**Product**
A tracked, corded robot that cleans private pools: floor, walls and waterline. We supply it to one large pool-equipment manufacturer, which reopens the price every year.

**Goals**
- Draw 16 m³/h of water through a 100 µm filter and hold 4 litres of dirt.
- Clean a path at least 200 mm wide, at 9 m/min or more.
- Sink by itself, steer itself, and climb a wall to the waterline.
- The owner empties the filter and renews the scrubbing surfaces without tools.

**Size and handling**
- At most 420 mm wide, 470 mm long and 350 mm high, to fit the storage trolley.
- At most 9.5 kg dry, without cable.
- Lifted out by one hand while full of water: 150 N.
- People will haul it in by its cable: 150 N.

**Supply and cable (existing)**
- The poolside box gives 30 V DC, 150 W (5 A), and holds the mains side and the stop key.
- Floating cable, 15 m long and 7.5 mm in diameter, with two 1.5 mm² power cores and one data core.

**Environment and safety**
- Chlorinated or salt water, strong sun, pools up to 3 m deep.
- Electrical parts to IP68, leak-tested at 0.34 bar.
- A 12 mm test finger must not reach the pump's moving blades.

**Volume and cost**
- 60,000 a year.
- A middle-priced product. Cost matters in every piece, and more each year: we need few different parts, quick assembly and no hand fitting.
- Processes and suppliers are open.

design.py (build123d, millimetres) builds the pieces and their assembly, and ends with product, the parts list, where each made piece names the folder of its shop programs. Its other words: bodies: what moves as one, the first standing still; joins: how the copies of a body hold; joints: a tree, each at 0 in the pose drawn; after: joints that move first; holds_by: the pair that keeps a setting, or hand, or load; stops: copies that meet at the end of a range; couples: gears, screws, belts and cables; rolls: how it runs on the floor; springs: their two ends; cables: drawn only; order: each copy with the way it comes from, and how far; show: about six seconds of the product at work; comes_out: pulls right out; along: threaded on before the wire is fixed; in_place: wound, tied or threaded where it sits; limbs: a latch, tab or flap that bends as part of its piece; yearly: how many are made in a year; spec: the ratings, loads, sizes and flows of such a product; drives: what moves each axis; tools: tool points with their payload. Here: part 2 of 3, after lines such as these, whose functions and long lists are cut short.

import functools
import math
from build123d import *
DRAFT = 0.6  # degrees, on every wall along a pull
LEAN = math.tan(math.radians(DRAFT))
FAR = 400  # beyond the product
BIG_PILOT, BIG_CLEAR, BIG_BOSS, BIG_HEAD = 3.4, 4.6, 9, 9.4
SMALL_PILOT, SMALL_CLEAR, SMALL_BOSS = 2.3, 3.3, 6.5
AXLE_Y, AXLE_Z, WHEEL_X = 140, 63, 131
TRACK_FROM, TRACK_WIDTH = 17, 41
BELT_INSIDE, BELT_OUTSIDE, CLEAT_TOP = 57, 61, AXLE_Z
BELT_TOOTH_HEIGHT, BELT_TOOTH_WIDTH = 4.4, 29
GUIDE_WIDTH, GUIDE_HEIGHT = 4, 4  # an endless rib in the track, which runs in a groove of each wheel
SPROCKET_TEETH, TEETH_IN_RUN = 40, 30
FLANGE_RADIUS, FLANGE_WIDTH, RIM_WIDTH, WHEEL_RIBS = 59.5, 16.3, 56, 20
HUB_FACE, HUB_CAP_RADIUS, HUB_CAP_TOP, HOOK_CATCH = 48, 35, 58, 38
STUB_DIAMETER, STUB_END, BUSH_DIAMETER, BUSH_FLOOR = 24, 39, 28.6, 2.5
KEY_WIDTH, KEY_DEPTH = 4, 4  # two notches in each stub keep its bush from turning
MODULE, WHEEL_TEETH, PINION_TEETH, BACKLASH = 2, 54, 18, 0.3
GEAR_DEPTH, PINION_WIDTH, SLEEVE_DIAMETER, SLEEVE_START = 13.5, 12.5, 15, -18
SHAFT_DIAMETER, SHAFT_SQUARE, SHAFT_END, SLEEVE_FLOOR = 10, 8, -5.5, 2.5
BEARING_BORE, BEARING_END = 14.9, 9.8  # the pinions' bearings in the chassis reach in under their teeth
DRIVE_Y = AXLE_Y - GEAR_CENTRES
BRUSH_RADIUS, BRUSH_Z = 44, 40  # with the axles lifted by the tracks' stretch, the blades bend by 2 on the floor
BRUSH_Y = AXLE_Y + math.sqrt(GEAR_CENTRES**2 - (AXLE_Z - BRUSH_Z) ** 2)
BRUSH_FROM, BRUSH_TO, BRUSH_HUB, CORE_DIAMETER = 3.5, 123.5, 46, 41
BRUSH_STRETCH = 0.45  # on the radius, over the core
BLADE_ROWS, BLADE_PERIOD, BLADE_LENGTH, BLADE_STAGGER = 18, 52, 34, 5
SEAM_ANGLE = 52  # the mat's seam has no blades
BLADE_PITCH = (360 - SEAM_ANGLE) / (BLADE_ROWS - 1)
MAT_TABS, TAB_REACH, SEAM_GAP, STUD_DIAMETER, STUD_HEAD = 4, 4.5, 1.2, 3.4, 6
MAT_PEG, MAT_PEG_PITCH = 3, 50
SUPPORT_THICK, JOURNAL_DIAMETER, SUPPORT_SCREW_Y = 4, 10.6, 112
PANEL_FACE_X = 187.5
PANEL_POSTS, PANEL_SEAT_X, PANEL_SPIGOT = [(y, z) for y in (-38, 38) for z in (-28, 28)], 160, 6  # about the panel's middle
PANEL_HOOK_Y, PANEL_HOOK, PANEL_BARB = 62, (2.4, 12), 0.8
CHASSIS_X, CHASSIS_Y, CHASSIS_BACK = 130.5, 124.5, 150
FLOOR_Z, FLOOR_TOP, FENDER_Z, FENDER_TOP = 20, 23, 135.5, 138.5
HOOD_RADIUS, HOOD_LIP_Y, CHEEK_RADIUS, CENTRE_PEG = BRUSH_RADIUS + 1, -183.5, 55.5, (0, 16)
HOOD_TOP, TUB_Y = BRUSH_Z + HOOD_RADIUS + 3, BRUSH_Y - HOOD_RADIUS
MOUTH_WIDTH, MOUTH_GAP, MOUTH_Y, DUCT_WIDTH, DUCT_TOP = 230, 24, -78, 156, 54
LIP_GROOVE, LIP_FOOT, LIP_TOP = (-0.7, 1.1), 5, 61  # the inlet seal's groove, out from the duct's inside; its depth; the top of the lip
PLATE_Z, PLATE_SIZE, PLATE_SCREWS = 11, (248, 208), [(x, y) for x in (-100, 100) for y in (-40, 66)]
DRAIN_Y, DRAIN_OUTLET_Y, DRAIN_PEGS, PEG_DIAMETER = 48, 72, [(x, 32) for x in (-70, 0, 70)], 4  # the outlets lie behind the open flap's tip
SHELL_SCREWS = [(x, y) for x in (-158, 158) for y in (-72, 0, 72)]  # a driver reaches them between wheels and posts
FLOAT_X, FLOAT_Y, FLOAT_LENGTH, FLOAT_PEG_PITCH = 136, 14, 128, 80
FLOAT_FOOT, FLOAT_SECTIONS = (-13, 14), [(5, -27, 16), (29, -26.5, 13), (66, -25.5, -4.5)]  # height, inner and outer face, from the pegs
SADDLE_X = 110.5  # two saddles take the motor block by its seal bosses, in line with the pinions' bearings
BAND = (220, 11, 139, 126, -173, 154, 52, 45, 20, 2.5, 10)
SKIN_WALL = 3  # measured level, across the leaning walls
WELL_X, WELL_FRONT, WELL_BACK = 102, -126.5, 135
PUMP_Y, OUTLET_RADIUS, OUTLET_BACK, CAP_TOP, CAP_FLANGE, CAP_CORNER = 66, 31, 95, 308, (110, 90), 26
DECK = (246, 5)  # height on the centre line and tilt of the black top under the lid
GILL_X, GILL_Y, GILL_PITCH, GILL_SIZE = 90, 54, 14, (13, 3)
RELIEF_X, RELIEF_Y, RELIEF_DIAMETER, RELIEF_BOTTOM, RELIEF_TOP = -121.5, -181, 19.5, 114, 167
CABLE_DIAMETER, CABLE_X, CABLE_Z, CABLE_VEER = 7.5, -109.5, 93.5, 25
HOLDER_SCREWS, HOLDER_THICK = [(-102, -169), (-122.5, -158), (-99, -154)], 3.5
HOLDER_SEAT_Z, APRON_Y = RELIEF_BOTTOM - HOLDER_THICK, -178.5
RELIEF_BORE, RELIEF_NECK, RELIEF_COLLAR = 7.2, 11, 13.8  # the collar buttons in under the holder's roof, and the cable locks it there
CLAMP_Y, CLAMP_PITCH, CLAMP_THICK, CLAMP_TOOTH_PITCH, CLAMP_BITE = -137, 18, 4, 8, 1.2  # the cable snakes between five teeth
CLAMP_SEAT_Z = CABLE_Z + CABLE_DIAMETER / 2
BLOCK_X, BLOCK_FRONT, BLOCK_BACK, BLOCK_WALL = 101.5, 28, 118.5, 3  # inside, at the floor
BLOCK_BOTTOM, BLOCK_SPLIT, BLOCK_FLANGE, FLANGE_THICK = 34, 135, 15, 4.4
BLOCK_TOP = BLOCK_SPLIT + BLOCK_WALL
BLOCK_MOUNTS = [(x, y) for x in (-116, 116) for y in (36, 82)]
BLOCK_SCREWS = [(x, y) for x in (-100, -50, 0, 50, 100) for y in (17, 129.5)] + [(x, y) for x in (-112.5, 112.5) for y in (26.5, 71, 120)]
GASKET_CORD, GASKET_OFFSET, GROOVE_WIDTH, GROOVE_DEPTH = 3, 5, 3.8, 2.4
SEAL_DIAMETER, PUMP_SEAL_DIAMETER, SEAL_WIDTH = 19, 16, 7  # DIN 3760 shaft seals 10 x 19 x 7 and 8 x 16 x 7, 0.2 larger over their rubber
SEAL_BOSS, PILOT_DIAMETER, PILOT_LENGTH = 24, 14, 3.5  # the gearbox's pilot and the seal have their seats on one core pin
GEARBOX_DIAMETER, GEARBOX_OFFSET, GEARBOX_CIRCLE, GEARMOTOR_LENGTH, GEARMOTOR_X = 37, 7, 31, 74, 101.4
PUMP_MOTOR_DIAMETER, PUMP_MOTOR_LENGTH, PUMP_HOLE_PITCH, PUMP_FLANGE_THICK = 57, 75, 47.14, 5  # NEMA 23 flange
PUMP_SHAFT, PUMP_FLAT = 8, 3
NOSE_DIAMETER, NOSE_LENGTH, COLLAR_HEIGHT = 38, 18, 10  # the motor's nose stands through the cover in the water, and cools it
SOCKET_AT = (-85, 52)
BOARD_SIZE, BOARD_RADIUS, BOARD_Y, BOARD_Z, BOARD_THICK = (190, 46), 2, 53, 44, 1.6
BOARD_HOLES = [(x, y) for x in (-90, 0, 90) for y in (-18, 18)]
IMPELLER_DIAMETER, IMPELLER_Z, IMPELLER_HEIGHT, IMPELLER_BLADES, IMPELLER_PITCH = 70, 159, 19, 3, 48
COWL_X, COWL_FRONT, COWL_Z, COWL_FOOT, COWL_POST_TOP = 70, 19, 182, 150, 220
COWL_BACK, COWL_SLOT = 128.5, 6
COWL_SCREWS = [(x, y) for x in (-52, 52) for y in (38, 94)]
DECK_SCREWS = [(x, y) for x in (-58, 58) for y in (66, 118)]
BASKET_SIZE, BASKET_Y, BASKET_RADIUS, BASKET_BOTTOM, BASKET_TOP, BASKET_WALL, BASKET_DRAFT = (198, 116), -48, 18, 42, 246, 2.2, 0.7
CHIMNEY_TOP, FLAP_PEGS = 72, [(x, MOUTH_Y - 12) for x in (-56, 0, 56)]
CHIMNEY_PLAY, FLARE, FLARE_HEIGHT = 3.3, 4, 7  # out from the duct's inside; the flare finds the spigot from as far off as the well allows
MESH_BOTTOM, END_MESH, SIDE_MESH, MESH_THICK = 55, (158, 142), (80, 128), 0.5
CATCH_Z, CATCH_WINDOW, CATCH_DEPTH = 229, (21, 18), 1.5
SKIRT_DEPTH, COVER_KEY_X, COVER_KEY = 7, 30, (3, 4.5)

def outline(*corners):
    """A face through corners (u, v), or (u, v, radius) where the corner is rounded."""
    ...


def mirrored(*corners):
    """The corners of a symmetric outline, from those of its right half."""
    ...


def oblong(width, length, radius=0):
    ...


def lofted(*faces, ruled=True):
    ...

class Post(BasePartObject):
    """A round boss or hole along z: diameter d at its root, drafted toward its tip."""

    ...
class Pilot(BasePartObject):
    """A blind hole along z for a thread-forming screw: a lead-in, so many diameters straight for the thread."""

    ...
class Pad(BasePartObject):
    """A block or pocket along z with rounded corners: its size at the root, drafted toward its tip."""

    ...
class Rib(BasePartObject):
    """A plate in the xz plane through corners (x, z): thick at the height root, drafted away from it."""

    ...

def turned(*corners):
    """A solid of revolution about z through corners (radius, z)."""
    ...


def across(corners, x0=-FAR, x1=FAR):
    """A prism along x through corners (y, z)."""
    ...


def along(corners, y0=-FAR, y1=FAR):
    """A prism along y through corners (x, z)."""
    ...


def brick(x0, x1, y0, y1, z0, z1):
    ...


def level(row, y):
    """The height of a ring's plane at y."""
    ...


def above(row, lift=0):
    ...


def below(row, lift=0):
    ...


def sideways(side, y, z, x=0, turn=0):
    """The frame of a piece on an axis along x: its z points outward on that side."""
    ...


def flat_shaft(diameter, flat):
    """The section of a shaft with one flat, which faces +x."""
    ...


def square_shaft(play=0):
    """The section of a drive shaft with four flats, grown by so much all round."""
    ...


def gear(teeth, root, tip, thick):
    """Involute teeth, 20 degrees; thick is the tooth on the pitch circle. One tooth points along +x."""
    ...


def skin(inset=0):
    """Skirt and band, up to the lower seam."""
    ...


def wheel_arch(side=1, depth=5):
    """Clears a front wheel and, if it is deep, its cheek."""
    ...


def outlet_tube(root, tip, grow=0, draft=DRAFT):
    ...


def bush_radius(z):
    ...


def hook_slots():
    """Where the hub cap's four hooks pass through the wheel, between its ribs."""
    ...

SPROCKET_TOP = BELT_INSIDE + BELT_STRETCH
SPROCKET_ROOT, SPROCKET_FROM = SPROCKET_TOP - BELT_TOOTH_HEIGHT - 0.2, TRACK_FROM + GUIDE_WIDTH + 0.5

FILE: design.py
def make_wheel():
    """Between its flange and the ends of its teeth runs the groove for the track's guide rib."""
    groove = SPROCKET_ROOT
    hub = lambda z: bush_radius(z) + 0.2
    with BuildPart() as wheel:
        with BuildSketch(Plane.XZ):
            add(outline(
                (50, 0), (FLANGE_RADIUS, 0), (FLANGE_RADIUS - 0.2, FLANGE_WIDTH - 0.3), (groove, FLANGE_WIDTH), (groove - 0.45, RIM_WIDTH, 0.8), (52, RIM_WIDTH, 0.8),
                (51.5, FLANGE_WIDTH, 1), (46.5, FLANGE_WIDTH, 1), (46.2, 41, 3), (38, HUB_FACE), (hub(HUB_FACE), HUB_FACE),
                (hub(14), 14), (hub(14) + 2.4, 14), (hub(45) + 2.5, HUB_FACE - 2.5), (37.2, HUB_FACE - 2.5), (43.7, 39.8), (44, GEAR_DEPTH), (50, GEAR_DEPTH)))
        revolve(axis=Axis.Z)
        teeth = lambda less: gear(WHEEL_TEETH, MODULE * (WHEEL_TEETH / 2 - 0.85) - less, MODULE * (WHEEL_TEETH / 2 + 1.2) - less, (math.pi * MODULE + BACKLASH) / 2 - 2 * less)
        add(lofted(teeth(-0.15), Pos(0, 0, GEAR_DEPTH) * teeth(0.03)), mode=Mode.SUBTRACT)  # ring gear
        ridge = lambda z, less: Pos(0, 0, z) * outline((groove - 1, -2.7 + less), (SPROCKET_TOP - less, -1.6 + less), (SPROCKET_TOP - less, 1.6 - less), (groove - 1, 2.7 - less))
        with PolarLocations(0, SPROCKET_TEETH, 180 / SPROCKET_TEETH):  # teeth for the track
            add(lofted(ridge(SPROCKET_FROM, 0), ridge(TRACK_FROM + BELT_TOOTH_WIDTH, 0.27)))
        with PolarLocations(0, WHEEL_RIBS):
            Rib([(HUB_CAP_RADIUS + 0.6, HUB_FACE - 1), (45, 40), (45.3, FLANGE_WIDTH - 1), (53, FLANGE_WIDTH - 1), (53, RIM_WIDTH - 1), (HUB_CAP_RADIUS + 0.8, HUB_FACE + 3)], 2.1, FLANGE_WIDTH - 1)
        with hook_slots():
            with Locations((2.6, 0)):
                Pad(2, 7.6, 0, HUB_FACE - 1, HOOK_CATCH)
            Pad(3.4, 7.6, 0, HOOK_CATCH - 1, HUB_FACE + 1, -DRAFT, mode=Mode.SUBTRACT)
    return wheel.part


HOOK_WIDTH = 6.6


def pry_notch():
    """In the hub cap's rim, between two of the wheel's ribs: a blade goes in here."""
    return Rot(0, 0, 180 / WHEEL_RIBS) * along(mirrored((3.6, HUB_FACE - 1), (3.4, HUB_FACE + 1.5)), HUB_CAP_RADIUS - 4, HUB_CAP_RADIUS + 3)


def make_hub_cap():
    r, top = HUB_CAP_RADIUS, HUB_CAP_TOP
    with BuildPart() as cap:
        with BuildSketch(Plane.XZ):
            add(outline(
                (0, top - 2.2), (5, top - 2.2, 9), (9.5, top - 0.1, 3), (25.5, top - 0.6, 6), (r - 0.2, top - 6, 2), (r, HUB_FACE), (r - 1.8, HUB_FACE),
                (r - 2, top - 7.2), (25, top - 2.6, 4), (10, top - 2.1), (5.5, top - 4.2, 9), (0, top - 4.2)))
        revolve(axis=Axis.Z)
        with PolarLocations(0, 4, 45):  # hooks, which catch by 0.55; their backs slope at 45 degrees, and let go when the cap is pried
            Rib([(r - 1.7, HUB_FACE + 1), (r - 1.3, HOOK_CATCH - 3.8), (r - 0.4, HOOK_CATCH - 3.8), (r + 0.85, HOOK_CATCH - 1.3), (r + 0.85, HOOK_CATCH - 0.6), (r + 0.15, HOOK_CATCH + 0.1), (r, HUB_FACE + 1)], HOOK_WIDTH, HUB_FACE + 1)
        add(pry_notch(), mode=Mode.SUBTRACT)
    return cap.part


def stub_radius(z):
    return STUB_DIAMETER / 2 - z * LEAN


def make_wheel_bush():
    """Keyed and screwed onto the stub."""
    flange, seat = HUB_FACE + 0.4, STUB_END + BUSH_FLOOR
    with BuildPart() as bush:
        with BuildSketch(Plane.XZ):
            add(outline(
                (stub_radius(1) + 0.3, 1), (bush_radius(1) - 0.4, 1), (bush_radius(2), 2), (bush_radius(flange), flange), (18, flange), (18, flange + 2.5), (11.8, flange + 2.5),
                (11.6, seat), (BIG_CLEAR / 2, seat), (BIG_CLEAR / 2, STUB_END), (stub_radius(STUB_END) + 0.1, STUB_END), (stub_radius(2) + 0.1, 2)))
        revolve(axis=Axis.Z)
        with PolarLocations(10.8, 2):
            Pad(3.4, KEY_WIDTH - 0.2, 0, STUB_END + 1, STUB_END - KEY_DEPTH + 0.4)
    return bush.part


def track_stations(count):
    """Even stations round the track's pitch line: the centre of the bend under each, and its angle."""
    half = TEETH_IN_RUN + SPROCKET_TEETH // 2
    for k in range(0, 2 * half, 2 * half // count):
        side, step = (1, k) if k < half else (-1, k - half)
        run, bend = min(step, TEETH_IN_RUN), max(step - TEETH_IN_RUN, 0)
        yield Pos(side * AXLE_Y * (1 - 2 * run / TEETH_IN_RUN), 0) * Rot(0, 0, side * 90 + bend * 360 / SPROCKET_TEETH)


def make_track():
    teeth = 2 * TEETH_IN_RUN + SPROCKET_TEETH
    tip = BELT_INSIDE - BELT_TOOTH_HEIGHT
    with BuildPart() as track:
        with BuildSketch():
            SlotCenterToCenter(2 * AXLE_Y, 2 * BELT_OUTSIDE)
            SlotCenterToCenter(2 * AXLE_Y, 2 * BELT_INSIDE, mode=Mode.SUBTRACT)
        extrude(amount=TRACK_WIDTH)
        cleat = lambda z, top: Pos(0, 0, z) * outline((BELT_OUTSIDE - 1, -2.6), (top, -1.2), (top, 1.2), (BELT_OUTSIDE - 1, 2.6))
        with Locations(*track_stations(teeth // 2)):
            add(lofted(cleat(0, CLEAT_TOP), cleat(TRACK_WIDTH - 2, CLEAT_TOP), cleat(TRACK_WIDTH, CLEAT_TOP - 1.2)))
        with BuildSketch():  # guide rib
            SlotCenterToCenter(2 * AXLE_Y, 2 * BELT_INSIDE + 2)
            SlotCenterToCenter(2 * AXLE_Y, 2 * (BELT_INSIDE - GUIDE_HEIGHT), mode=Mode.SUBTRACT)
        extrude(amount=GUIDE_WIDTH)
        with Locations(*track_stations(teeth)):
            add(Solid.extrude(outline((tip, -1.2), (BELT_INSIDE + 1, -2.6), (BELT_INSIDE + 1, 2.6), (tip, 1.2)), (0, 0, BELT_TOOTH_WIDTH)))
    return track.part


def panel_form(depth=0):
    """The track panel's outside, or a face that lies depth under it."""
    edge, face, half = TRACK_FROM + BELT_TOOTH_WIDTH + 1, PANEL_FACE_X - WHEEL_X - depth, BELT_INSIDE - 1 - depth
    with BuildPart() as form:
        with BuildSketch(Plane.YZ):
            with BuildLine():
                Polyline((-half + 0.1, face - 4), (-half, edge), (half, edge), (half - 0.1, face - 4))
                ThreePointArc((half - 0.1, face - 4), (0, face), (-half + 0.1, face - 4))
            make_face()
        extrude(amount=AXLE_Y - 21 - depth, both=True)
        r = FLANGE_RADIUS + 0.5 + depth
        with Locations((-AXLE_Y, 0), (AXLE_Y, 0)):
            add(turned((0, edge - 1), (r, edge - 1), (r + 0.2, edge + 3 - depth * 0.4), (r + 14, edge + 13 - depth * 0.4), (0, edge + 13)), mode=Mode.SUBTRACT)
    return form.part


def tub_wall_x(z):
    """The inner face of the tub's side wall."""
    return CHASSIS_X - 3.81 + (z - FLOOR_Z) * LEAN


PANEL_CATCH = tub_wall_x(AXLE_Z - PANEL_HOOK[1] / 2) - WHEEL_X - 0.05


def hook_notch(reach=10):
    """In the panel's hook on +x: the tub's wall drops into it."""
    top, back = CHASSIS_X - WHEEL_X + 0.2, PANEL_HOOK_Y - PANEL_BARB
    return along([(back, PANEL_CATCH), (back + reach, PANEL_CATCH - reach * LEAN), (back + reach, top + reach * LEAN), (back, top)], -10, 10)


def make_track_panel():
    """Pushed on from outside: four spigots find the chassis' posts, and two hooks snap into its wall."""
    seat, face = PANEL_SEAT_X - WHEEL_X, PANEL_FACE_X - WHEEL_X
    (thick, width), x, tip = PANEL_HOOK, PANEL_HOOK_Y, PANEL_CATCH - 4
    with BuildPart() as panel:
        add(panel_form())
        add(panel_form(2.2), mode=Mode.SUBTRACT)
        with BuildPart(mode=Mode.PRIVATE) as behind:
            with Locations(*PANEL_POSTS):
                Post(PANEL_SPIGOT + 2, seat, face, -DRAFT)
                add(turned((0, seat - 6), (PANEL_SPIGOT / 2 - 0.5, seat - 6), (PANEL_SPIGOT / 2, seat - 5), (PANEL_SPIGOT / 2 + 0.1, seat), (0, seat)))
            with PolarLocations(0, 2):
                more = (face - tip) * LEAN
                Rib([(x - thick, tip), (x - 1.4, tip), (x, tip + 3), (x + more, face), (x - thick - more, face)], width + 2 * more, face)
                Rib([(x - 1, seat - 8), (x - 1, face), (x - 14, face)], 1.8, face)  # leaves the hook its lower half to spring
            add(panel_form(1.1) + brick(-FAR, FAR, -FAR, FAR, -FAR, face - 6), mode=Mode.INTERSECT)
        add(behind.part)
        with Locations(*PANEL_POSTS):
            Post(3.4, seat - 6, face - 3.6, mode=Mode.SUBTRACT)
        with PolarLocations(0, 2):
            add(hook_notch(), mode=Mode.SUBTRACT)
    return panel.part


def make_pinion():
    """Drives a wheel from its motor, or a brush from its wheel."""
    top, r = 0.3 + PINION_WIDTH, SLEEVE_DIAMETER / 2
    teeth = lambda less: gear(PINION_TEETH, MODULE * (PINION_TEETH / 2 - 1.25) - less, MODULE * (PINION_TEETH / 2 + 1) - less, (math.pi * MODULE - BACKLASH) / 2 - 1.9 * less)
    with BuildPart() as pinion:
        add(lofted(Pos(0, 0, 0.3) * teeth(0.16), Pos(0, 0, top) * teeth(0)))
        Post(27.2, 0, top - 2.5, 2, mode=Mode.SUBTRACT)
        add(turned((0, SLEEVE_START), (r - 0.9, SLEEVE_START), (r - 0.3, SLEEVE_START + 1), (r, top - 1), (0, top - 1)))
        Post(10, SHAFT_END + SLEEVE_FLOOR, top, -DRAFT, mode=Mode.SUBTRACT)
        socket = lambda z, play: Pos(0, 0, z) * square_shaft(play)
        add(lofted(socket(SLEEVE_START, 0.6), socket(SLEEVE_START + 0.8, 0.17), socket(SHAFT_END, 0.05)), mode=Mode.SUBTRACT)
        Post(SMALL_CLEAR, SHAFT_END, top, 0, mode=Mode.SUBTRACT)
    return pinion.part


def core_radius(x):
    return CORE_DIAMETER / 2 - (BRUSH_TO - x) * LEAN


TAB_PITCH = (BRUSH_TO - BRUSH_FROM) / MAT_TABS


def stud_places():
    """Along the mat's seam, on +x; z points outward."""
    return Locations(*(Pos(0, 0, BRUSH_FROM + (k + 0.5) * TAB_PITCH) * Rot(0, 90, 0) for k in range(MAT_TABS)))


def peg_places():
    """Two rows, a quarter turn from the seam."""
    return Locations(*(Pos(0, 0, (BRUSH_FROM + BRUSH_TO) / 2 + k * MAT_PEG_PITCH) * Rot(turn, 0, 0) for k in (-1, 0, 1) for turn in (-90, 90)))


def make_brush_core():
    """Along its axis, sizes count from the robot's middle.."""
    start, web, end = SUPPORT_THICK / 2 + 0.4, WHEEL_X + SLEEVE_START - 0.5, WHEEL_X + SHAFT_END
    bore = JOURNAL_DIAMETER / 2 + 0.2
    with BuildPart() as core:
        with BuildSketch(Plane.XZ):
            add(outline(
                (0, web), (17.8, web), (18, end), (22.5, end), (22.5, BRUSH_TO), (core_radius(BRUSH_TO), BRUSH_TO), (core_radius(start + 1), start + 1), (core_radius(start) - 0.4, start),
                (17.4, start), (16.3, web - 2.5), (8.2, web - 2.5), (7.1, start), (bore, start), (bore - 1.1, web - 2.5), (0, web - 2.5)))
        revolve(axis=Axis.Z)
        hub = BRUSH_HUB / 2
        with stud_places():  # the mat's tabs button onto these
            add(turned((0, 18.4), (STUD_DIAMETER / 2, 18.4), (STUD_DIAMETER / 2, hub), (STUD_HEAD / 2, hub), (STUD_HEAD / 2, hub + 0.8), (1.2, hub + 2.2), (0, hub + 2.2)))
        with peg_places():
            Post(MAT_PEG, 18.4, hub - 1, 0)
        add(lofted(Pos(0, 0, web - 1) * square_shaft(0.05), Pos(0, 0, end) * square_shaft(-0.09)))
        Pilot(SMALL_PILOT, end, web)
    return core.part


def blade_angle(row):
    return SEAM_ANGLE / 2 + row * BLADE_PITCH


def blade_spans(row):
    """Where the blades of a row begin and end: the gaps between them wander in chevrons, which point at the pegs."""
    shift = BLADE_STAGGER * abs(abs(blade_angle(row) - 180) - 90) / BLADE_PITCH
    for k in range(-1, 3):
        start = BRUSH_FROM - 11 + shift + k * BLADE_PERIOD
        start, end = max(start, BRUSH_FROM + 4), min(start + BLADE_LENGTH, BRUSH_TO - 4)
        if end - start > 6:
            yield start, end


def mat_seam():
    """The gap between the mat's two ends, whose tabs lie in turn."""
    def edge(side):
        corners = []
        for k in range(MAT_TABS):
            way = (-1) ** k
            y, more = way * TAB_REACH + side * SEAM_GAP / 2, side * way * SEAM_GAP / 2
            corners += [(y, BRUSH_FROM + k * TAB_PITCH - more if k else 0), (y, BRUSH_FROM + (k + 1) * TAB_PITCH + more if k < MAT_TABS - 1 else FAR)]
        return corners

    return across([*edge(1), *reversed(edge(-1))], 0, BRUSH_HUB)


def make_brush():
    """A mat of blades that wraps round its core and buttons shut: it is changed in place, without tools. It is moulded curled and not flat"""
    hub = BRUSH_HUB / 2
    with BuildPart() as brush:
        with BuildSketch(Plane.XZ):
            add(outline((core_radius(BRUSH_FROM) - BRUSH_STRETCH, BRUSH_FROM), (hub, BRUSH_FROM), (hub, BRUSH_TO), (core_radius(BRUSH_TO) - BRUSH_STRETCH, BRUSH_TO)))
        revolve(axis=Axis.Z)
        blades = []
        for row in range(BLADE_ROWS):
            for start, end in blade_spans(row):
                cut = lambda r, thick, more: Plane.YZ.offset(r) * Pos(0, (start + end) / 2) * oblong(thick, end - start + 2 * more)
                blades.append(Rot(0, 0, blade_angle(row)) * lofted(cut(hub - 1, 1.7, 3.8), cut(BRUSH_RADIUS, 1, 0)))
        add(blades)
        add(mat_seam(), mode=Mode.SUBTRACT)
        for places, d in ((stud_places(), STUD_DIAMETER), (peg_places(), MAT_PEG)):
            with places:
                Post(d - 0.08, 15, hub + 1, 0, mode=Mode.SUBTRACT)
    return brush.part


def make_brush_support():
    """Carries the inner ends of two brushes. It lies about their axis, with x toward the chassis and y up."""
    wall, floor, screw = HOOD_RADIUS, FLOOR_Z - BRUSH_Z, BRUSH_Y - SUPPORT_SCREW_Y
    with BuildPart() as support:
        with BuildSketch():
            add(outline((-11, 11, 10), (-11, -11, 10), (wall - 8, floor - 6, 6), (screw - 5, floor - 6), (screw - 5, floor), (wall - 0.1, floor), (wall - 0.5, 11, 2)))
        extrude(amount=SUPPORT_THICK / 2, both=True)
        add(brick(screw - 6, screw + 6, floor - 3.5, floor, -6, 6))
        for side in (-1, 1):
            add(turned((0, 0), (JOURNAL_DIAMETER / 2, 0), (JOURNAL_DIAMETER / 2 - 0.15, side * 14), (JOURNAL_DIAMETER / 2 - 0.8, side * 15), (0, side * 15)))
            Post(5.2, 0, side * 16, -DRAFT, mode=Mode.SUBTRACT)
        with Locations(Plane((screw, floor, 0), (1, 0, 0), (0, 1, 0)).location):
            Post(BIG_CLEAR, 0, -4, 0, mode=Mode.SUBTRACT)
    return support.part




def tub_outline(depth=0):
    """The tub from the side: its front wall leans toward the front brush, and its back wall sweeps over the rear one."""
    knee = BRUSH_Z + math.sqrt(HOOD_RADIUS**2 - (BRUSH_Y - CHASSIS_BACK) ** 2)
    front = [(-CHASSIS_Y - 0.7 + depth, FENDER_TOP + 1), (-CHASSIS_Y - 0.1 + depth, HOOD_TOP - 1)] if depth else [(-CHASSIS_Y, FENDER_TOP), (-CHASSIS_Y - 0.6, HOOD_TOP - 1)]
    return [
        *front, (1.7 - TUB_Y + depth, FLOOR_Z + depth, 5 - depth), (TUB_Y - 0.3 - depth, FLOOR_Z + depth, 5 - depth),
        (TUB_Y + 0.2 - depth, BRUSH_Z + 22 + depth * 0.5, 36 + depth), (CHASSIS_BACK - depth, knee + 2 + depth * 0.6, 6 - depth), (CHASSIS_BACK + 0.7 - depth, FENDER_TOP + bool(depth))]


def tub_room(depth=3):
    sides = along(mirrored((CHASSIS_X - 1.27 * depth, FLOOR_Z), (CHASSIS_X - 1.27 * depth + 120 * LEAN, FLOOR_Z + 120)))
    return across(tub_outline(depth)) & sides


def hood_outline(depth=0):
    """The ledge over the front brush, from the side."""
    return [(-CHASSIS_Y + 1, HOOD_TOP - depth), (HOOD_LIP_Y + 12, HOOD_TOP - depth, 30 - depth), (HOOD_LIP_Y, HOOD_TOP - 2.5 - depth)]


def duct_face(z, grow=0):
    """The section of the inlet's spigot at that height, grown by so much."""
    return Pos(0, MOUTH_Y, z) * oblong(DUCT_WIDTH + 2 * grow, MOUTH_GAP + 2 * grow, 4 + grow)


def duct(grow=0):
    """The inlet: a funnel from the mouth to the spigot over which the canister stands. Inside, it narrows under the seal's groove."""
    rise = grow * 0.35
    mouth = [Pos(0, MOUTH_Y, z) * oblong(w + 2 * grow, gap + 2 * grow, 4 + grow) for z, w, gap in ((FLOOR_Z - 1, MOUTH_WIDTH + 0.2, MOUTH_GAP + 0.8), (FLOOR_Z + 2 + rise, MOUTH_WIDTH, MOUTH_GAP + 0.7))]
    spigot = [(DUCT_TOP - 0.8, grow), (DUCT_TOP, grow - 0.5)] if grow else [(DUCT_TOP - LIP_FOOT - 4, 0.1), (DUCT_TOP - LIP_FOOT - 1, -2.3), (DUCT_TOP + 1, -2.4)]
    return lofted(*mouth, duct_face(BASKET_BOTTOM - 4 + rise, grow + 0.2), *(duct_face(*row) for row in spigot))


def duct_ring(outside, inside):
    """A ring round the spigot, between two faces through rows of (height, growth)."""
    return lofted(*(duct_face(*row) for row in outside)) - lofted(*(duct_face(*row) for row in inside))


def make_inlet_seal():
    """Its foot is pressed into the spigot's groove."""
    (inner, outer), foot, tip = LIP_GROOVE, DUCT_TOP - LIP_FOOT, CHIMNEY_PLAY + 0.15
    with BuildPart() as seal:
        add(duct_ring([(foot, outer - 0.2), (foot + 0.8, outer + 0.1), (DUCT_TOP, outer + 0.15), (LIP_TOP, tip)],
                      [(foot, inner + 0.2), (foot + 0.8, inner - 0.15), (DUCT_TOP, inner - 0.1), (DUCT_TOP + 1.5, outer - 0.6), (LIP_TOP, tip - 1)]))
    return seal.part


def pinion_places():
    return [(-BRUSH_Y, BRUSH_Z), (BRUSH_Y, BRUSH_Z), (DRIVE_Y, AXLE_Z)]


def cable_slot(grow=0):
    return Pos(CABLE_X, 0, 0) * along(mirrored((CABLE_DIAMETER / 2 + 0.3 + grow, CABLE_Z - CABLE_DIAMETER / 2 - 0.3 - grow, 3.5), (CABLE_DIAMETER / 2 + 0.9 + grow, FENDER_TOP + 1)), -CHASSIS_Y - 2, -CHASSIS_Y + 5)


def float_pegs():
    return [(side * FLOAT_X, FLOAT_Y + k * FLOAT_PEG_PITCH / 2) for side in (-1, 1) for k in (-1, 1)]


def clamp_screws():
    return [(CABLE_X + k * CLAMP_PITCH / 2, CLAMP_Y) for k in (-1, 1)]


def over_fender():
    """All above the fender's underside, which is drafted toward both sides."""
    return along(mirrored((CHASSIS_X - 5, FENDER_Z), (CHASSIS_X + 95, FENDER_Z + 1.1), (CHASSIS_X + 95, FAR)))


def between_cheeks():
    """The room between the cheeks' inner faces, which are drafted from the hood at the front and from the fender at the back."""
    foot = (CHASSIS_X - 2.2, -40)
    front = along(mirrored(foot, (CHASSIS_X - 3.45, HOOD_TOP - 1), (CHASSIS_X - 2.9, FENDER_TOP)), -FAR, 0)
    return front + along(mirrored(foot, (CHASSIS_X - 3.95, FENDER_TOP)), 0, FAR)


def panel_windows(side=1, reach=0):
    """Where a track panel's hooks pass through the tub's wall; each has room to spring toward the panel's middle."""
    (thick, width), edge = PANEL_HOOK, PANEL_HOOK_Y - PANEL_BARB + 0.05
    window = brick(edge - thick - 0.3, edge, -width / 2 - 0.3, width / 2 + 0.3, PANEL_CATCH - 1, reach)
    return [sideways(side, 0, AXLE_Z, WHEEL_X, turn) * window for turn in (0, 180)]


def saddles():
    r, top = SEAL_BOSS / 2, AXLE_Z + 6
    with BuildPart() as pair:
        with GridLocations(2 * SADDLE_X, 0, 2, 1):
            Rib([(DRIVE_Y - 20, FLOOR_Z), (CHASSIS_BACK, FLOOR_Z), (CHASSIS_BACK, top), (DRIVE_Y - 19, top)], 3, FLOOR_Z, (0, 0, 90))
        add(tub_room(1.5), mode=Mode.INTERSECT)
        with Locations(sideways(1, DRIVE_Y, AXLE_Z)):
            Post(2 * r, -FAR, FAR, 0, mode=Mode.SUBTRACT)
        add(Pos(0, DRIVE_Y) * across(mirrored((r - 0.02, AXLE_Z - 0.5), (r + 0.1, AXLE_Z + 3), (r + 1.6, top))), mode=Mode.SUBTRACT)
    return pair.part

def make_chassis():
    both = lambda places: Locations(*(sideways(side, y, z, WHEEL_X) for side in (-1, 1) for y, z in places))
    axles, wall = [(-AXLE_Y, AXLE_Z), (AXLE_Y, AXLE_Z)], CHASSIS_X - WHEEL_X
    with BuildPart() as chassis:
        add(across(tub_outline(), -CHASSIS_X, CHASSIS_X))
        with BuildPart(mode=Mode.PRIVATE) as cheeks:
            with both(axles):
                Post(2 * CHEEK_RADIUS, wall - 5, wall)
            add(between_cheeks(), mode=Mode.SUBTRACT)
            add(brick(-FAR, 0, -FAR, RELIEF_Y + 11, HOOD_TOP - 0.5, FAR), mode=Mode.SUBTRACT)  # room for the cable holder
            add(brick(-FAR, FAR, -FAR, FAR, 0, PLATE_Z), mode=Mode.SUBTRACT)  # nothing hangs under the belly
        add(cheeks.part)
        add(across([*hood_outline(), *reversed(hood_outline(3))], -CHASSIS_X + 1, CHASSIS_X - 1))
        fender = skin(SKIN_WALL + 0.25) & Pos(0, 0, FENDER_TOP) * oblong(2 * FAR, 2 * FAR)
        add(Solid.extrude(fender.faces()[0], (0, 0, -4)) & over_fender() & brick(-FAR, FAR, 0.5 - CHASSIS_Y, FAR, 0, FAR))
        add(tub_room(), mode=Mode.SUBTRACT)
        add(duct(2.6) & brick(-FAR, FAR, -FAR, FAR, FLOOR_Z + 1, FAR))
        add(duct(), mode=Mode.SUBTRACT)
        add(duct_ring(*([(DUCT_TOP - LIP_FOOT, edge - way * 0.06), (DUCT_TOP, edge)] for edge, way in zip(reversed(LIP_GROOVE), (1, -1)))), mode=Mode.SUBTRACT)
        with both(axles):  # stubs
            add(turned((0, wall - 1), (stub_radius(wall), wall - 1), (stub_radius(STUB_END - 1), STUB_END - 1), (stub_radius(STUB_END) - 0.6, STUB_END - 0.2), (9.7, STUB_END - 0.2),
                       (9.2, wall), (BIG_BOSS / 2, wall), (BIG_BOSS / 2 - 0.45, STUB_END), (0, STUB_END)))
            Pilot(BIG_PILOT, STUB_END, wall + 0.5)
            with PolarLocations(10.8, 2):
                Pad(5, KEY_WIDTH, 0, STUB_END - KEY_DEPTH, STUB_END, -DRAFT, mode=Mode.SUBTRACT)
        with both(pinion_places()):
            Post(SLEEVE_DIAMETER + 5.6, wall - 1, BEARING_END)
            Post(BEARING_BORE, wall - 5, BEARING_END, -DRAFT, mode=Mode.SUBTRACT)
        with both([(y, AXLE_Z + z) for y, z in PANEL_POSTS]):
            Post(PANEL_SPIGOT + 5, wall - 1, PANEL_SEAT_X - WHEEL_X)
            Post(PANEL_SPIGOT - 0.2, wall, PANEL_SEAT_X - WHEEL_X, -DRAFT, mode=Mode.SUBTRACT)
        add(panel_windows(-1) + panel_windows(1), mode=Mode.SUBTRACT)
        add(saddles())
        seat = BLOCK_SPLIT - FLANGE_THICK
        with Locations(*BLOCK_MOUNTS):  # towers for the motor block
            add(turned((0, FLOOR_Z + 1), (7.5, FLOOR_Z + 1), (6, seat - 17), (BIG_BOSS / 2, seat - 14), (BIG_BOSS / 2 - 0.2, seat), (0, seat)))
            Post(10, FLOOR_Z, seat - 18, 0.9, mode=Mode.SUBTRACT)
            Pilot(BIG_PILOT, seat, seat - 15.5)
        with Locations(*PLATE_SCREWS, (0, -SUPPORT_SCREW_Y), (0, SUPPORT_SCREW_Y)):
            Post(BIG_BOSS, FLOOR_Z + 1, BLOCK_BOTTOM - 1)
            Pilot(BIG_PILOT, FLOOR_Z, BLOCK_BOTTOM - 3)
        with Locations(CENTRE_PEG):  # locates the bottom plate, and takes the sprue
            Post(6, FLOOR_Z + 1, PLATE_Z)
        with Locations((-70, 0), (70, 0)):  # runners under the canister
            Rib([(MOUTH_Y + 13, FLOOR_Z + 1), (6, FLOOR_Z + 1), (2, BASKET_BOTTOM), (MOUTH_Y + 13, BASKET_BOTTOM)], 2.4, FLOOR_Z, (0, 0, 90))
        with Locations(*((x, DRAIN_Y) for x in (-56, 0, 56))):
            Pad(46, 14, 5, FLOOR_Z, FLOOR_TOP, 0, mode=Mode.SUBTRACT)
        with Locations(*DRAIN_PEGS):
            Post(PEG_DIAMETER, FLOOR_Z + 1, FLOOR_Z - 4.5)
        with Locations(*float_pegs()):
            Post(PEG_DIAMETER, FENDER_TOP - 1, FENDER_TOP + 14)
        with Locations(*SHELL_SCREWS):
            Post(BIG_CLEAR, FENDER_TOP, FENDER_Z - 1, 0, mode=Mode.SUBTRACT)
        with Locations((CABLE_X, CLAMP_Y)):  # the cable clamp's lower teeth
            with GridLocations(0, CLAMP_TOOTH_PITCH, 1, 3):
                Pad(CLAMP_PITCH - 6, 2.4, 0, HOOD_TOP - 1, CABLE_Z - CABLE_DIAMETER / 2 + CLAMP_BITE, 6)
        with Locations((-CHASSIS_X + 4.5, HOLDER_SCREWS[1][1])):  # ties that boss to the cheek
            Pad(5, 2.6, 0, HOOD_TOP - 1, HOLDER_SEAT_Z - 0.5)
        for x, y, top in [(x, y, holder_seat(y - 4)) for x, y in HOLDER_SCREWS] + [(x, y, CLAMP_SEAT_Z) for x, y in clamp_screws()]:
            with Locations((x, y)):
                Post(BIG_BOSS - 0.4, HOOD_TOP - 1.5, top)
                Pilot(BIG_PILOT, top, HOOD_TOP - 1)
        add(cable_slot(), mode=Mode.SUBTRACT)
    return chassis.part


def make_bottom_plate():
    with BuildPart() as plate:
        Pad(*PLATE_SIZE, 8, FLOOR_Z, PLATE_Z, 12)
        Pad(PLATE_SIZE[0] - 5, PLATE_SIZE[1] - 5, 5.5, FLOOR_Z, PLATE_Z + 2.5, 12, mode=Mode.SUBTRACT)
        with Locations((0, MOUTH_Y)):
            Pad(MOUTH_WIDTH + 5.4, MOUTH_GAP + 6, 6.5, PLATE_Z + 1, FLOOR_Z)
            Pad(MOUTH_WIDTH + 0.6, MOUTH_GAP + 1.2, 4, PLATE_Z, FLOOR_Z, mode=Mode.SUBTRACT)
        with Locations(*PLATE_SCREWS):
            Post(BIG_HEAD + 4.6, PLATE_Z + 1, FLOOR_Z)
            Post(BIG_HEAD, PLATE_Z, FLOOR_Z - 3, mode=Mode.SUBTRACT)
            Post(BIG_CLEAR, FLOOR_Z, PLATE_Z, 0, mode=Mode.SUBTRACT)
        with Locations((0, DRAIN_PEGS[0][1] - 4.5)):  # pinches the drain flap
            Pad(170, 2, 0, PLATE_Z + 1, FLOOR_Z - FLAP_PINCHED)
        with Locations(CENTRE_PEG):
            Post(6.2, PLATE_Z, PLATE_Z + 3, 0, mode=Mode.SUBTRACT)
        with Locations((0, DRAIN_OUTLET_Y)):
            with GridLocations(26, 0, 7, 1):
                Post(15, PLATE_Z, PLATE_Z + 3, 0, mode=Mode.SUBTRACT)
        with Locations((0, -10)):
            with GridLocations(32, 18, 7, 2):
                Post(5, PLATE_Z, PLATE_Z + 3, 0, mode=Mode.SUBTRACT)
    return plate.part


FLAP_THICK, FLAP_PINCHED, FLAP_MARGIN = 1.5, 1.25, 6.5
DRAIN_FLAP, DRAIN_HOLE = (176, 35.5), PEG_DIAMETER - 0.8
CHECK_FLAP, CHECK_HOLE, STRIP_WIDTH, STRIP_THICK = (156, 34.5), 6.2, 9, 2.5


def flap(size, pegs, hole):
    """A rubber leaf; its holes lie on the x axis and it reaches toward +y."""
    with BuildPart() as leaf:
        with BuildSketch():
            with Locations((0, size[1] / 2 - FLAP_MARGIN)):
                RectangleRounded(*size, 4)
            with Locations(*((x, 0) for x, _ in pegs)):
                Circle(hole / 2, mode=Mode.SUBTRACT)
        extrude(amount=FLAP_THICK)
    return leaf.part


def make_drain_flap():
    return flap(DRAIN_FLAP, DRAIN_PEGS, DRAIN_HOLE)


def make_check_flap():
    return flap(CHECK_FLAP, FLAP_PEGS, CHECK_HOLE)


def make_flap_strip():
    """Screwed down on the basket's collars, it pinches the root of the check flap."""
    with BuildPart() as strip:
        Pad(CHECK_FLAP[0] - 2, STRIP_WIDTH, 3, 0, STRIP_THICK)
        with Locations(*((x, 0) for x, _ in FLAP_PEGS)):
            Post(SMALL_CLEAR, 0, STRIP_THICK, 0, mode=Mode.SUBTRACT)
    return strip.part


def make_float():
    """Fills the shell's flank, high up, so that the robot rights itself as it sinks; x points outward."""
    section = lambda z, inner, outer, less: Pos((inner + outer) / 2, 0, z) * oblong(outer - inner, FLOAT_LENGTH - 2 * less, 5)
    with BuildPart() as block:
        add(lofted(*(section(z, inner, outer, z / 50) for z, inner, outer in FLOAT_SECTIONS)))
        fillet(block.faces().sort_by(Axis.Z)[-1].edges(), 3)
        add(lofted(section(0, *FLOAT_FOOT, 1), section(FLOAT_SECTIONS[0][0], FLOAT_FOOT[0] - 0.3, FLOAT_FOOT[1] + 0.3, 0.7)))
        with GridLocations(0, FLOAT_PEG_PITCH, 1, 2):
            Post(PEG_DIAMETER - 0.4, 0, 15, mode=Mode.SUBTRACT)
    return block.part


def make_strain_relief():
    r, length = RELIEF_DIAMETER / 2, RELIEF_TOP - RELIEF_BOTTOM
    bore = RELIEF_BORE / 2
    neck, collar = RELIEF_NECK / 2, RELIEF_COLLAR / 2
    button = [(bore, -HOLDER_THICK - 4), (neck - 0.3, -HOLDER_THICK - 4), (collar, -HOLDER_THICK - 1.5), (collar, -HOLDER_THICK), (neck, -HOLDER_THICK), (neck, 0)]
    with BuildPart() as relief:
        with BuildSketch(Plane.XZ):
            add(outline(*button, (r, 0), (r, 36), (r - 0.6, length, 1.2), (bore + 2.4, length), (bore + 0.6, length - 3)))
        revolve(axis=Axis.Z)
        for side, heights in ((-1, (15, 28, 41)), (1, (8.5, 21.5, 34.5))):  # slots that let it bend
            for z in heights:
                add(across([(side * 1.5, z - 1.4), (side * 12, z - 2), (side * 12, z + 2), (side * 1.5, z + 1.4)], -12, 12), mode=Mode.SUBTRACT)
    return relief.part


NOSE_ROWS = [(HOOD_TOP + 0.4, 3, 4.5), (94, 2, 7.2), (103, 0.7, 9.2), (HOLDER_SEAT_Z, 0, RELIEF_DIAMETER / 2)]  # height, shift and radius of the holder's nose


def holder_nose():
    return lofted(*(Face(Wire.make_circle(r, Plane((RELIEF_X + dx, RELIEF_Y, z)))) for z, dx, r in NOSE_ROWS), ruled=False)


def holder_seat(y):
    """The underside of the holder's roof, which is drafted toward the back."""
    return HOLDER_SEAT_Z + (y - RELIEF_Y) * LEAN


def under_roof():
    return across([(-FAR, 0), (0, 0), (0, holder_seat(0)), (-FAR, holder_seat(-FAR))])


def holder_gate(reach=45):
    """The nose's hollow: it opens toward the back, and flares the way the cable goes."""
    def section(z, dx, r, tilt):
        spots = [(r, 0), (r + reach * math.tan(math.radians(CABLE_VEER)), reach), (-r - reach * LEAN, reach), (-r, 0)]
        edges = [Edge.make_three_point_arc((-r, 0), (0, -r), (r, 0)), *(Edge.make_line(a, b) for a, b in zip(spots, spots[1:]))]
        return Pos(RELIEF_X + dx, RELIEF_Y, z) * Rot(tilt * DRAFT, 0, 0) * Face(Wire(edges))

    return lofted(section(91, 2.5, 3.4, -1), section(94, 2, 4.7, 0), section(103, 0.7, 6.7, 0), section(HOLDER_SEAT_Z, 0, RELIEF_COLLAR / 2 + 0.3, 1))


def holder_roof():
    (ax, _), (bx, _), (cx, cy) = HOLDER_SCREWS
    plan = outline((bx - 3.9, APRON_Y - 1.5), (ax + 6, APRON_Y - 1.5, 1), (cx + 4.6, cy + 4.6, 4), (bx - 3.9, cy + 4.6, 3))
    return Solid.extrude(Pos(0, 0, RELIEF_BOTTOM) * plan, (0, 0, -5)) - under_roof()


def make_cable_holder():
    """Its roof stands on three bosses of the chassis, and takes the cable's pull where the cable turns."""
    r, foot = RELIEF_DIAMETER / 2, HOOD_TOP + 0.4
    with BuildPart() as holder:
        add(holder_nose())
        with Locations((RELIEF_X, RELIEF_Y)):
            Post(2 * r, HOLDER_SEAT_Z, RELIEF_BOTTOM)
        cradle = turned((r - 1.5, HOLDER_SEAT_Z - 5), (r + 2.9, HOLDER_SEAT_Z), (r + 2.3, RELIEF_TOP - 2), (r + 0.7, RELIEF_TOP - 2), (r + 0.1, RELIEF_BOTTOM), (r - 1.5, RELIEF_BOTTOM))
        add(Pos(RELIEF_X, RELIEF_Y) * (cradle & across([(1.5, 100), (FAR, 100), (FAR, 170), (3, 170), (1.4, HOLDER_SEAT_Z)])))
        add(holder_roof())
        with Locations((RELIEF_X + 7, 0)):  # gusset behind the cradle
            Rib([(RELIEF_Y + 8.5, HOLDER_SEAT_Z + 1), (RELIEF_Y + 26, HOLDER_SEAT_Z + 1), (RELIEF_Y + 26, RELIEF_BOTTOM), (RELIEF_Y + 8.5, RELIEF_BOTTOM + 20)], 2.4, RELIEF_BOTTOM, (0, 0, 90))
        with Locations((0, APRON_Y)):  # apron behind the fascia's corner
            Rib([(RELIEF_X + 6, foot), (-77.2, foot), (-77, 98), (-96, HOLDER_SEAT_Z + 0.3), (RELIEF_X + 5, HOLDER_SEAT_Z + 0.3)], 2.6, HOLDER_SEAT_Z)
        add([holder_gate(), wheel_arch(-1, 1)], mode=Mode.SUBTRACT)
        with Locations((RELIEF_X, RELIEF_Y)):
            Post(RELIEF_NECK - 0.1, HOLDER_SEAT_Z - 1, RELIEF_BOTTOM, 0, mode=Mode.SUBTRACT)
        with Locations(*HOLDER_SCREWS):
            Post(BIG_CLEAR, HOLDER_SEAT_Z, RELIEF_BOTTOM, 0, mode=Mode.SUBTRACT)
    return holder.part


def make_cable_clamp():
    """Its two teeth bend the cable down between the three of the chassis; the tongue closes the slot in the front wall."""
    seat, top = CLAMP_SEAT_Z, CLAMP_SEAT_Z + CLAMP_THICK
    with BuildPart() as clamp:
        with Locations((CABLE_X, CLAMP_Y)):
            Pad(CLAMP_PITCH + 9, 2 * CLAMP_TOOTH_PITCH + 3, 4, seat, top)
            with GridLocations(0, CLAMP_TOOTH_PITCH, 1, 2):
                Pad(CABLE_DIAMETER + 1, 2.4, 0, seat, seat - CLAMP_BITE, 15)
        with Locations((CABLE_X, 0)):
            Rib([(CLAMP_Y, seat), (-CHASSIS_Y + 2.4, seat), (-CHASSIS_Y + 2, FENDER_TOP), (-CHASSIS_Y - 0.4, FENDER_TOP), (-CHASSIS_Y - 0.9, top), (CLAMP_Y, top)], CABLE_DIAMETER + 0.4, seat, (0, 0, 90))
        with Locations(*clamp_screws()):
            Post(BIG_CLEAR, seat, top, 0, mode=Mode.SUBTRACT)
    return clamp.part


# ---------------------------------------------------------------- motor block and pump

BLOCK_Y = (BLOCK_FRONT + BLOCK_BACK) / 2
BLOCK_FLOOR = BLOCK_BOTTOM + BLOCK_WALL
GEARBOX_Y = DRIVE_Y - GEARBOX_OFFSET
SEAL_X = BLOCK_X + BLOCK_WALL + 1  # the floor of the seal's seat, and the seat of the motor screws


def block_face(z, grow=0, radius=3):
    """The housing's inside at that height, grown by so much."""
    grow += (z - BLOCK_FLOOR) * LEAN
    return Pos(0, BLOCK_Y, z) * oblong(2 * (BLOCK_X + grow), BLOCK_BACK - BLOCK_FRONT + 2 * grow, max(radius + grow, 0.5))


def block_room(grow=0):
    """The housing's inside; its lower back edge is bevelled to clear the rear brush."""
    room = lofted(block_face(BLOCK_FLOOR - grow, grow), block_face(BLOCK_SPLIT, grow))
    return room - across([(BLOCK_BACK - 14.5 + grow * 1.13, BLOCK_FLOOR - 4), (BLOCK_BACK + 7.5 + grow * 1.13, BLOCK_FLOOR + 38), (FAR, BLOCK_FLOOR + 38), (FAR, BLOCK_FLOOR - 4)])


def block_flange(root, tip):
    """The bolted rim that housing and cover share, with its four mounting ears."""
    less = abs(tip - root) * LEAN
    def section(z, less):
        with BuildSketch() as rim:
            add(Pos(0, 0, -BLOCK_SPLIT) * block_face(BLOCK_SPLIT, BLOCK_FLANGE - 0.5 - less, -8))
            with Locations(*BLOCK_MOUNTS):
                Circle(6 - less)
        return Pos(0, 0, z) * rim.face()

    return lofted(section(root, 0), section(tip, less))


def gearbox_screws():
    return [(GEARBOX_Y + GEARBOX_CIRCLE / 2 * math.cos(a := math.radians(turn)), AXLE_Z + GEARBOX_CIRCLE / 2 * math.sin(a)) for turn in (90, 180, 270)]


def seal_seat(d, depth=SEAL_WIDTH):
    """The bore for a shaft seal, with its lead-in."""
    return turned((0, 0), (d / 2 - 0.05, 0), (d / 2 - 0.05, depth - 0.6), (d / 2 + 0.4, depth), (0, depth))


def make_motor_housing():
    both = lambda places, x: Locations(*(sideways(side, y, z, x) for side in (-1, 1) for y, z in places))
    under = BLOCK_SPLIT - FLANGE_THICK
    with BuildPart() as housing:
        add(block_room(BLOCK_WALL))
        add(block_flange(BLOCK_SPLIT, under))
        add(block_room(), mode=Mode.SUBTRACT)
        with Locations(*BLOCK_SCREWS):
            Post(SMALL_BOSS, under + 1, under - 8)
            Pilot(SMALL_PILOT, BLOCK_SPLIT, under - 6.5)
        with Locations(*BLOCK_MOUNTS):
            Post(BIG_CLEAR, BLOCK_SPLIT, under, 0, mode=Mode.SUBTRACT)
        groove = [lofted(*(block_face(BLOCK_SPLIT, GASKET_OFFSET + k * GROOVE_WIDTH / 2).translate((0, 0, dz)) for dz in (-GROOVE_DEPTH, 0))) for k in (1, -1)]
        add(groove[0] - groove[1], mode=Mode.SUBTRACT)
        (_, high), (front, _), _ = gearbox_screws()
        for side in (-1, 1):  # square lands for the gearboxes, under their screws
            for y, half, top in ((front, 4, AXLE_Z + 4), (GEARBOX_Y, 4, high + 4), (GEARBOX_Y + 16.5, 1, AXLE_Z + 3)):
                add(brick(*sorted((side * GEARMOTOR_X, side * (BLOCK_X + 2))), y - half, y + half, BLOCK_FLOOR - 1, top) & block_room(BLOCK_WALL - 0.5))
        with both([(DRIVE_Y, AXLE_Z)], SEAL_X):
            Post(SEAL_BOSS, -2, SEAL_WIDTH)
            Post(PILOT_DIAMETER + 0.05, 0, -5, 0, mode=Mode.SUBTRACT)
            add(seal_seat(SEAL_DIAMETER), mode=Mode.SUBTRACT)
        with both(gearbox_screws(), SEAL_X):
            Post(8, -2, 0)
            Post(3.4, 0, -5, 0, mode=Mode.SUBTRACT)
        with Locations(*((x, BOARD_Y + y) for x, y in BOARD_HOLES)):
            Post(SMALL_BOSS, BLOCK_FLOOR - 1, BOARD_Z)
            Pilot(SMALL_PILOT, BOARD_Z, BLOCK_BOTTOM + 1.5)
    return housing.part


def make_gasket():
    with BuildPart() as gasket:
        path = (Pos(0, 0, -BLOCK_SPLIT) * block_face(BLOCK_SPLIT, GASKET_OFFSET)).outer_wire()
        start = path.edges().filter_by(GeomType.LINE)[0]
        with BuildSketch(Plane(start @ 0, z_dir=start % 0)):
            Circle(GASKET_CORD / 2)
        sweep(path=path)
    return gasket.part


def pump_screws():
    return [(u * PUMP_HOLE_PITCH / 2, PUMP_Y + v * PUMP_HOLE_PITCH / 2) for u in (-1, 1) for v in (-1, 1)]


def make_motor_cover():
    with BuildPart() as cover:
        add(block_flange(BLOCK_SPLIT, BLOCK_TOP))
        lip = lambda grow, lean: lofted(block_face(BLOCK_SPLIT, grow).translate((0, 0, 1)), block_face(BLOCK_SPLIT, grow + lean).translate((0, 0, -4)))
        add(lip(-0.2, -0.4) - lip(-2.4, 0.1))
        with Locations((0, PUMP_Y)):
            r, top = NOSE_DIAMETER / 2, BLOCK_SPLIT + COLLAR_HEIGHT
            Post(NOSE_DIAMETER + 6.4, BLOCK_TOP - 1, top)
            add(turned((0, BLOCK_SPLIT), (r + 0.9, BLOCK_SPLIT), (r + 0.25, BLOCK_SPLIT + 1.8), (r + 0.15, top), (0, top)), mode=Mode.SUBTRACT)
        with Locations(*pump_screws()):  # blind: no screw of the pump motor goes through the hull
            Post(BIG_BOSS - 0.4, BLOCK_TOP - 1, COWL_FOOT)
            Pilot(BIG_PILOT, BLOCK_SPLIT, COWL_FOOT - 2.6)
        with Locations(*((x, BLOCK_Y) for x in (-52, 52))):
            Pad(2, 96, 0, BLOCK_TOP - 1, BLOCK_TOP + 6)
        with Locations(*COWL_SCREWS):
            Post(BIG_BOSS, BLOCK_TOP - 1, COWL_FOOT)
            Pilot(BIG_PILOT, COWL_FOOT, BLOCK_TOP - 0.5)
        for places, d in ((BLOCK_SCREWS, SMALL_CLEAR), (BLOCK_MOUNTS, BIG_CLEAR), ([SOCKET_AT], 16.3)):
            with Locations(*places):
                Post(d, BLOCK_SPLIT, BLOCK_TOP, 0, mode=Mode.SUBTRACT)
    return cover.part


def make_board():
    with BuildPart() as board:
        with BuildSketch():
            RectangleRounded(*BOARD_SIZE, BOARD_RADIUS)
            with Locations(*BOARD_HOLES):
                Circle(1.6, mode=Mode.SUBTRACT)
        extrude(amount=BOARD_THICK)
    return board.part


def blade_surface(low, high, inner=6, outer=IMPELLER_DIAMETER / 2):
    """A right-handed helical band between two heights over the blade's middle; a blade spans 100 degrees."""
    turns = [100 * k / 8 for k in range(9)]
    rise = lambda turn: 2 + IMPELLER_PITCH * turn / 360
    return lofted(*(Rot(0, 0, t) * (Plane.XZ * outline((inner, rise(t) + low), (outer, rise(t) + low), (outer, rise(t) + high), (inner, rise(t) + high))) for t in turns), ruled=False)


def make_impeller():
    with BuildPart() as impeller:
        Post(SLEEVE_DIAMETER + 0.6, IMPELLER_HEIGHT, 0)
        under_blade = impeller.part & blade_surface(-30, 0, 5, 10)  # drafted the other way
        Post(SLEEVE_DIAMETER, 0, IMPELLER_HEIGHT, mode=Mode.REPLACE)
        with PolarLocations(0, IMPELLER_BLADES):
            add(blade_surface(-1.2, 1.2))
            add(under_blade)
        bore = lambda z, play: Pos(0, 0, z) * flat_shaft(PUMP_SHAFT + 2 * play, PUMP_FLAT + play)
        add(lofted(bore(0, 0.2), bore(IMPELLER_HEIGHT - 3, 0.04)), mode=Mode.SUBTRACT)
        Post(5.3, IMPELLER_HEIGHT, IMPELLER_HEIGHT - 4, 0, mode=Mode.SUBTRACT)
    return impeller.part


def cowl_room(grow=0):
    """The pressure room over the impeller, and the chute behind it that leads to the grille."""
    with BuildPart() as room:
        with Locations((0, COWL_FRONT + 2.4 + 90)):
            Pad(2 * (COWL_X - 2.4 + grow), 180 + 2 * grow, 10 + grow, COWL_Z + 2.5 - grow, 270, -DRAFT)
    return room.part


def make_cowl():
    r, floor = IMPELLER_DIAMETER / 2 + 1, COWL_Z + 2.5
    with BuildPart() as cowl:
        add(cowl_room(2.4))
        add(cowl_room(), mode=Mode.SUBTRACT)
        with BuildPart(mode=Mode.PRIVATE) as back:  # sends the jet upward; its slot lets the room drain, and fill
            with Locations((0, COWL_BACK)):
                Rib(mirrored((COWL_X + 5, COWL_Z), (COWL_X + 5, 260)), 3.2, floor)
                Pad(COWL_SLOT, 10, 0, floor, 260, -DRAFT, mode=Mode.SUBTRACT)
            add(cowl_room(1.2), mode=Mode.INTERSECT)
        add(back.part)
        add(above(DECK, -2.5), mode=Mode.SUBTRACT)
        skirt, flange = level(DECK, WELL_BACK - 2) - 20.4, lambda y: (y, level(BAND, y) - SKIN_WALL - 0.3)  # it passes under the deck's and the shell's
        add(across([(WELL_BACK - 4.6, 280), (WELL_BACK - 4.1, skirt), (WELL_BACK - 0.9, skirt), flange(WELL_BACK - 0.8), flange(200), (200, 280)]), mode=Mode.SUBTRACT)
        add(skin(SKIN_WALL + 0.2) + brick(-FAR, FAR, -FAR, WELL_BACK, 0, FAR), mode=Mode.INTERSECT)
        with Locations((0, PUMP_Y)):
            add(turned((0, IMPELLER_Z - 4), (r + 2.6, IMPELLER_Z - 4), (r + 2.9, floor - 1), (r + 2.6, floor + 16), (0, floor + 16)))
            add(turned((0, IMPELLER_Z - 4), (r + 1.4, IMPELLER_Z - 4), (r + 0.3, IMPELLER_Z - 1), (r, floor + 9), (r + 0.2, floor + 16), (0, floor + 16)), mode=Mode.SUBTRACT)
            with PolarLocations(0, 20):  # inlet vanes, which also keep fingers out
                Rib([(r + 2.2, BLOCK_TOP + 1.5), (r + 7, BLOCK_TOP + 1.5), (r + 7.5, COWL_Z + 1), (r + 1.6, COWL_Z + 1)], 2.2, COWL_Z)
        with Locations(*COWL_SCREWS):
            Post(BIG_HEAD + 5.4, floor - 1, COWL_FOOT)
            Post(BIG_HEAD + 0.8, floor, COWL_FOOT + 2.5, mode=Mode.SUBTRACT)
            Post(BIG_CLEAR, COWL_FOOT, COWL_FOOT + 3, 0, mode=Mode.SUBTRACT)
        with Locations(*DECK_SCREWS):
            Post(BIG_BOSS, floor - 1, COWL_POST_TOP)
            Pilot(BIG_PILOT, COWL_POST_TOP, floor)
    return cowl.part


def deck_form(depth=0):
    front, back = BASKET_Y + BASKET_SIZE[1] / 2 + 4.5 + depth, WELL_BACK - 1 - depth
    section = lambda z, less: Pos(0, 0, z) * outline(*mirrored((WELL_X - 1.5 - depth - less, front + less, 6 - depth), (WELL_X - 1.5 - depth - less, back - less, 18 - depth)))
    return lofted(section(220, 0), section(265, 0.8)) & below(DECK, -depth) & above(DECK, -20)


def make_deck():
    """Four screws take it out through the open lid, and lay impeller and plug bare."""
    with BuildPart() as deck:
        add(deck_form())
        fillet(deck.faces().sort_by(Axis.Z)[-1].edges(), 3)
        add(deck_form(2.4), mode=Mode.SUBTRACT)
        add(outlet_tube(240, 265) & above(DECK, -1) & below(DECK, 2.5))
        add(outlet_tube(240, 265, -2.2, -DRAFT), mode=Mode.SUBTRACT)
        with BuildPart(mode=Mode.PRIVATE) as guard:  # bars over the impeller
            with Locations((0, PUMP_Y + 0.5)):
                with GridLocations(0, 12, 1, 4):
                    Rib(mirrored((40, 245), (40, 260)), 3.2, 245)
            add(outlet_tube(240, 265, -1) & above(DECK, -2.4) & below(DECK, 2.5), mode=Mode.INTERSECT)
        add(guard.part)
        with BuildPart(mode=Mode.PRIVATE) as wells:
            with Locations(*DECK_SCREWS):
                Post(BIG_HEAD + 4.4, COWL_POST_TOP, 265, -DRAFT)
            add(below(DECK, -1), mode=Mode.INTERSECT)
        add(wells.part)
        with Locations(*DECK_SCREWS):
            Post(BIG_HEAD, COWL_POST_TOP + 2.5, 265, -DRAFT, mode=Mode.SUBTRACT)
            Post(BIG_CLEAR, COWL_POST_TOP, COWL_POST_TOP + 3, 0, mode=Mode.SUBTRACT)
        with Locations((0, GILL_Y)):  # gills, which let the air out from under it
            with GridLocations(2 * GILL_X, GILL_PITCH, 2, 3):
                Pad(*GILL_SIZE, 1.2, 245, 260, -DRAFT, mode=Mode.SUBTRACT)
    return deck.part




def basket_form(depth=0):
    with BuildPart() as form:
        with Locations((0, BASKET_Y)):
            Pad(BASKET_SIZE[0] - 2 * depth, BASKET_SIZE[1] - 2 * depth, BASKET_RADIUS - depth, BASKET_TOP, BASKET_BOTTOM + depth, BASKET_DRAFT)
    return form.part


def chimney(grow=0):
    """The inlet stack: its flared mouth finds the chassis' spigot, and its top carries the check flap."""
    top, play = CHIMNEY_TOP - BASKET_WALL + grow, CHIMNEY_PLAY + grow
    rows = [(BASKET_BOTTOM, play + FLARE), (BASKET_BOTTOM + FLARE_HEIGHT + grow / 4, play - 0.05), (top, play - (top - BASKET_BOTTOM) * LEAN)]
    return lofted(*(duct_face(*row) for row in rows))


def mesh_size(k):
    return SIDE_MESH if k % 2 else END_MESH


def basket_wall(k):
    """The inside of the front, left, back or right wall, at the middle of its mesh; z points outward."""
    z = MESH_BOTTOM + mesh_size(k)[1] / 2
    reach = BASKET_SIZE[1 - k % 2] / 2 - BASKET_WALL - (BASKET_TOP - z) * math.tan(math.radians(BASKET_DRAFT))
    return Pos(0, BASKET_Y, z) * Rot(0, 0, 90 * k) * Pos(0, -reach, 0) * Rot(90 + BASKET_DRAFT, 0, 0)


def meshes():
    """The four panels, where they lie on the mould's core: flush inside, so that the flow presses them onto the bars."""
    return [basket_wall(k) * mesh(mesh_size(k)) for k in range(4)]


def catch_window():
    width, height = CATCH_WINDOW
    return Pos(0, BASKET_Y) * brick(-FAR, FAR, -width / 2, width / 2, CATCH_Z - height, CATCH_Z)


def key_notch():
    """In the basket's front rim, for the cover's key."""
    (width, depth), front = COVER_KEY, BASKET_Y - BASKET_SIZE[1] / 2
    return Pos(COVER_KEY_X, front) * along(mirrored((width / 2 + 0.3, BASKET_TOP - depth - 0.3), (width / 2 + 0.8, BASKET_TOP)), -4, 4)


def make_basket():
    with BuildPart() as basket:
        add(basket_form())
        add(basket_form(BASKET_WALL), mode=Mode.SUBTRACT)
        add(chimney(BASKET_WALL))
        add(chimney(), mode=Mode.SUBTRACT)
        with Locations((0, MOUTH_Y + 3.5)):
            Pad(CHECK_FLAP[0] - 8, 19, 4, CHIMNEY_TOP, CHIMNEY_TOP - 3, 0, mode=Mode.SUBTRACT)
        with Locations(*FLAP_PEGS):
            Post(CHECK_HOLE - 0.2, CHIMNEY_TOP - 1, CHIMNEY_TOP + FLAP_PINCHED)
            Post(SMALL_BOSS, CHIMNEY_TOP - 1, CHIMNEY_TOP - 8)
            Pilot(SMALL_PILOT, CHIMNEY_TOP + FLAP_PINCHED, CHIMNEY_TOP - 6.5)
        for k in range(4):
            (width, height), panes = mesh_size(k), 2 if k % 2 else 4
            pane = ((width - 6) / panes, (height - 6) / 3)
            with Locations(basket_wall(k) * Rot(-BASKET_DRAFT, 0, 0)):
                with GridLocations(*pane, panes, 3):
                    Pad(pane[0] - 5, pane[1] - 5, 3, 4.5, -1.2, 0, mode=Mode.SUBTRACT)
        add([*meshes(), catch_window(), key_notch()], mode=Mode.SUBTRACT)
    return basket.part


def mesh(size):
    with BuildPart() as panel:
        with BuildSketch():
            RectangleRounded(*size, 4)
        extrude(amount=MESH_THICK)
    return panel.part


def make_end_mesh():
    return mesh(END_MESH)


def make_side_mesh():
    return mesh(SIDE_MESH)
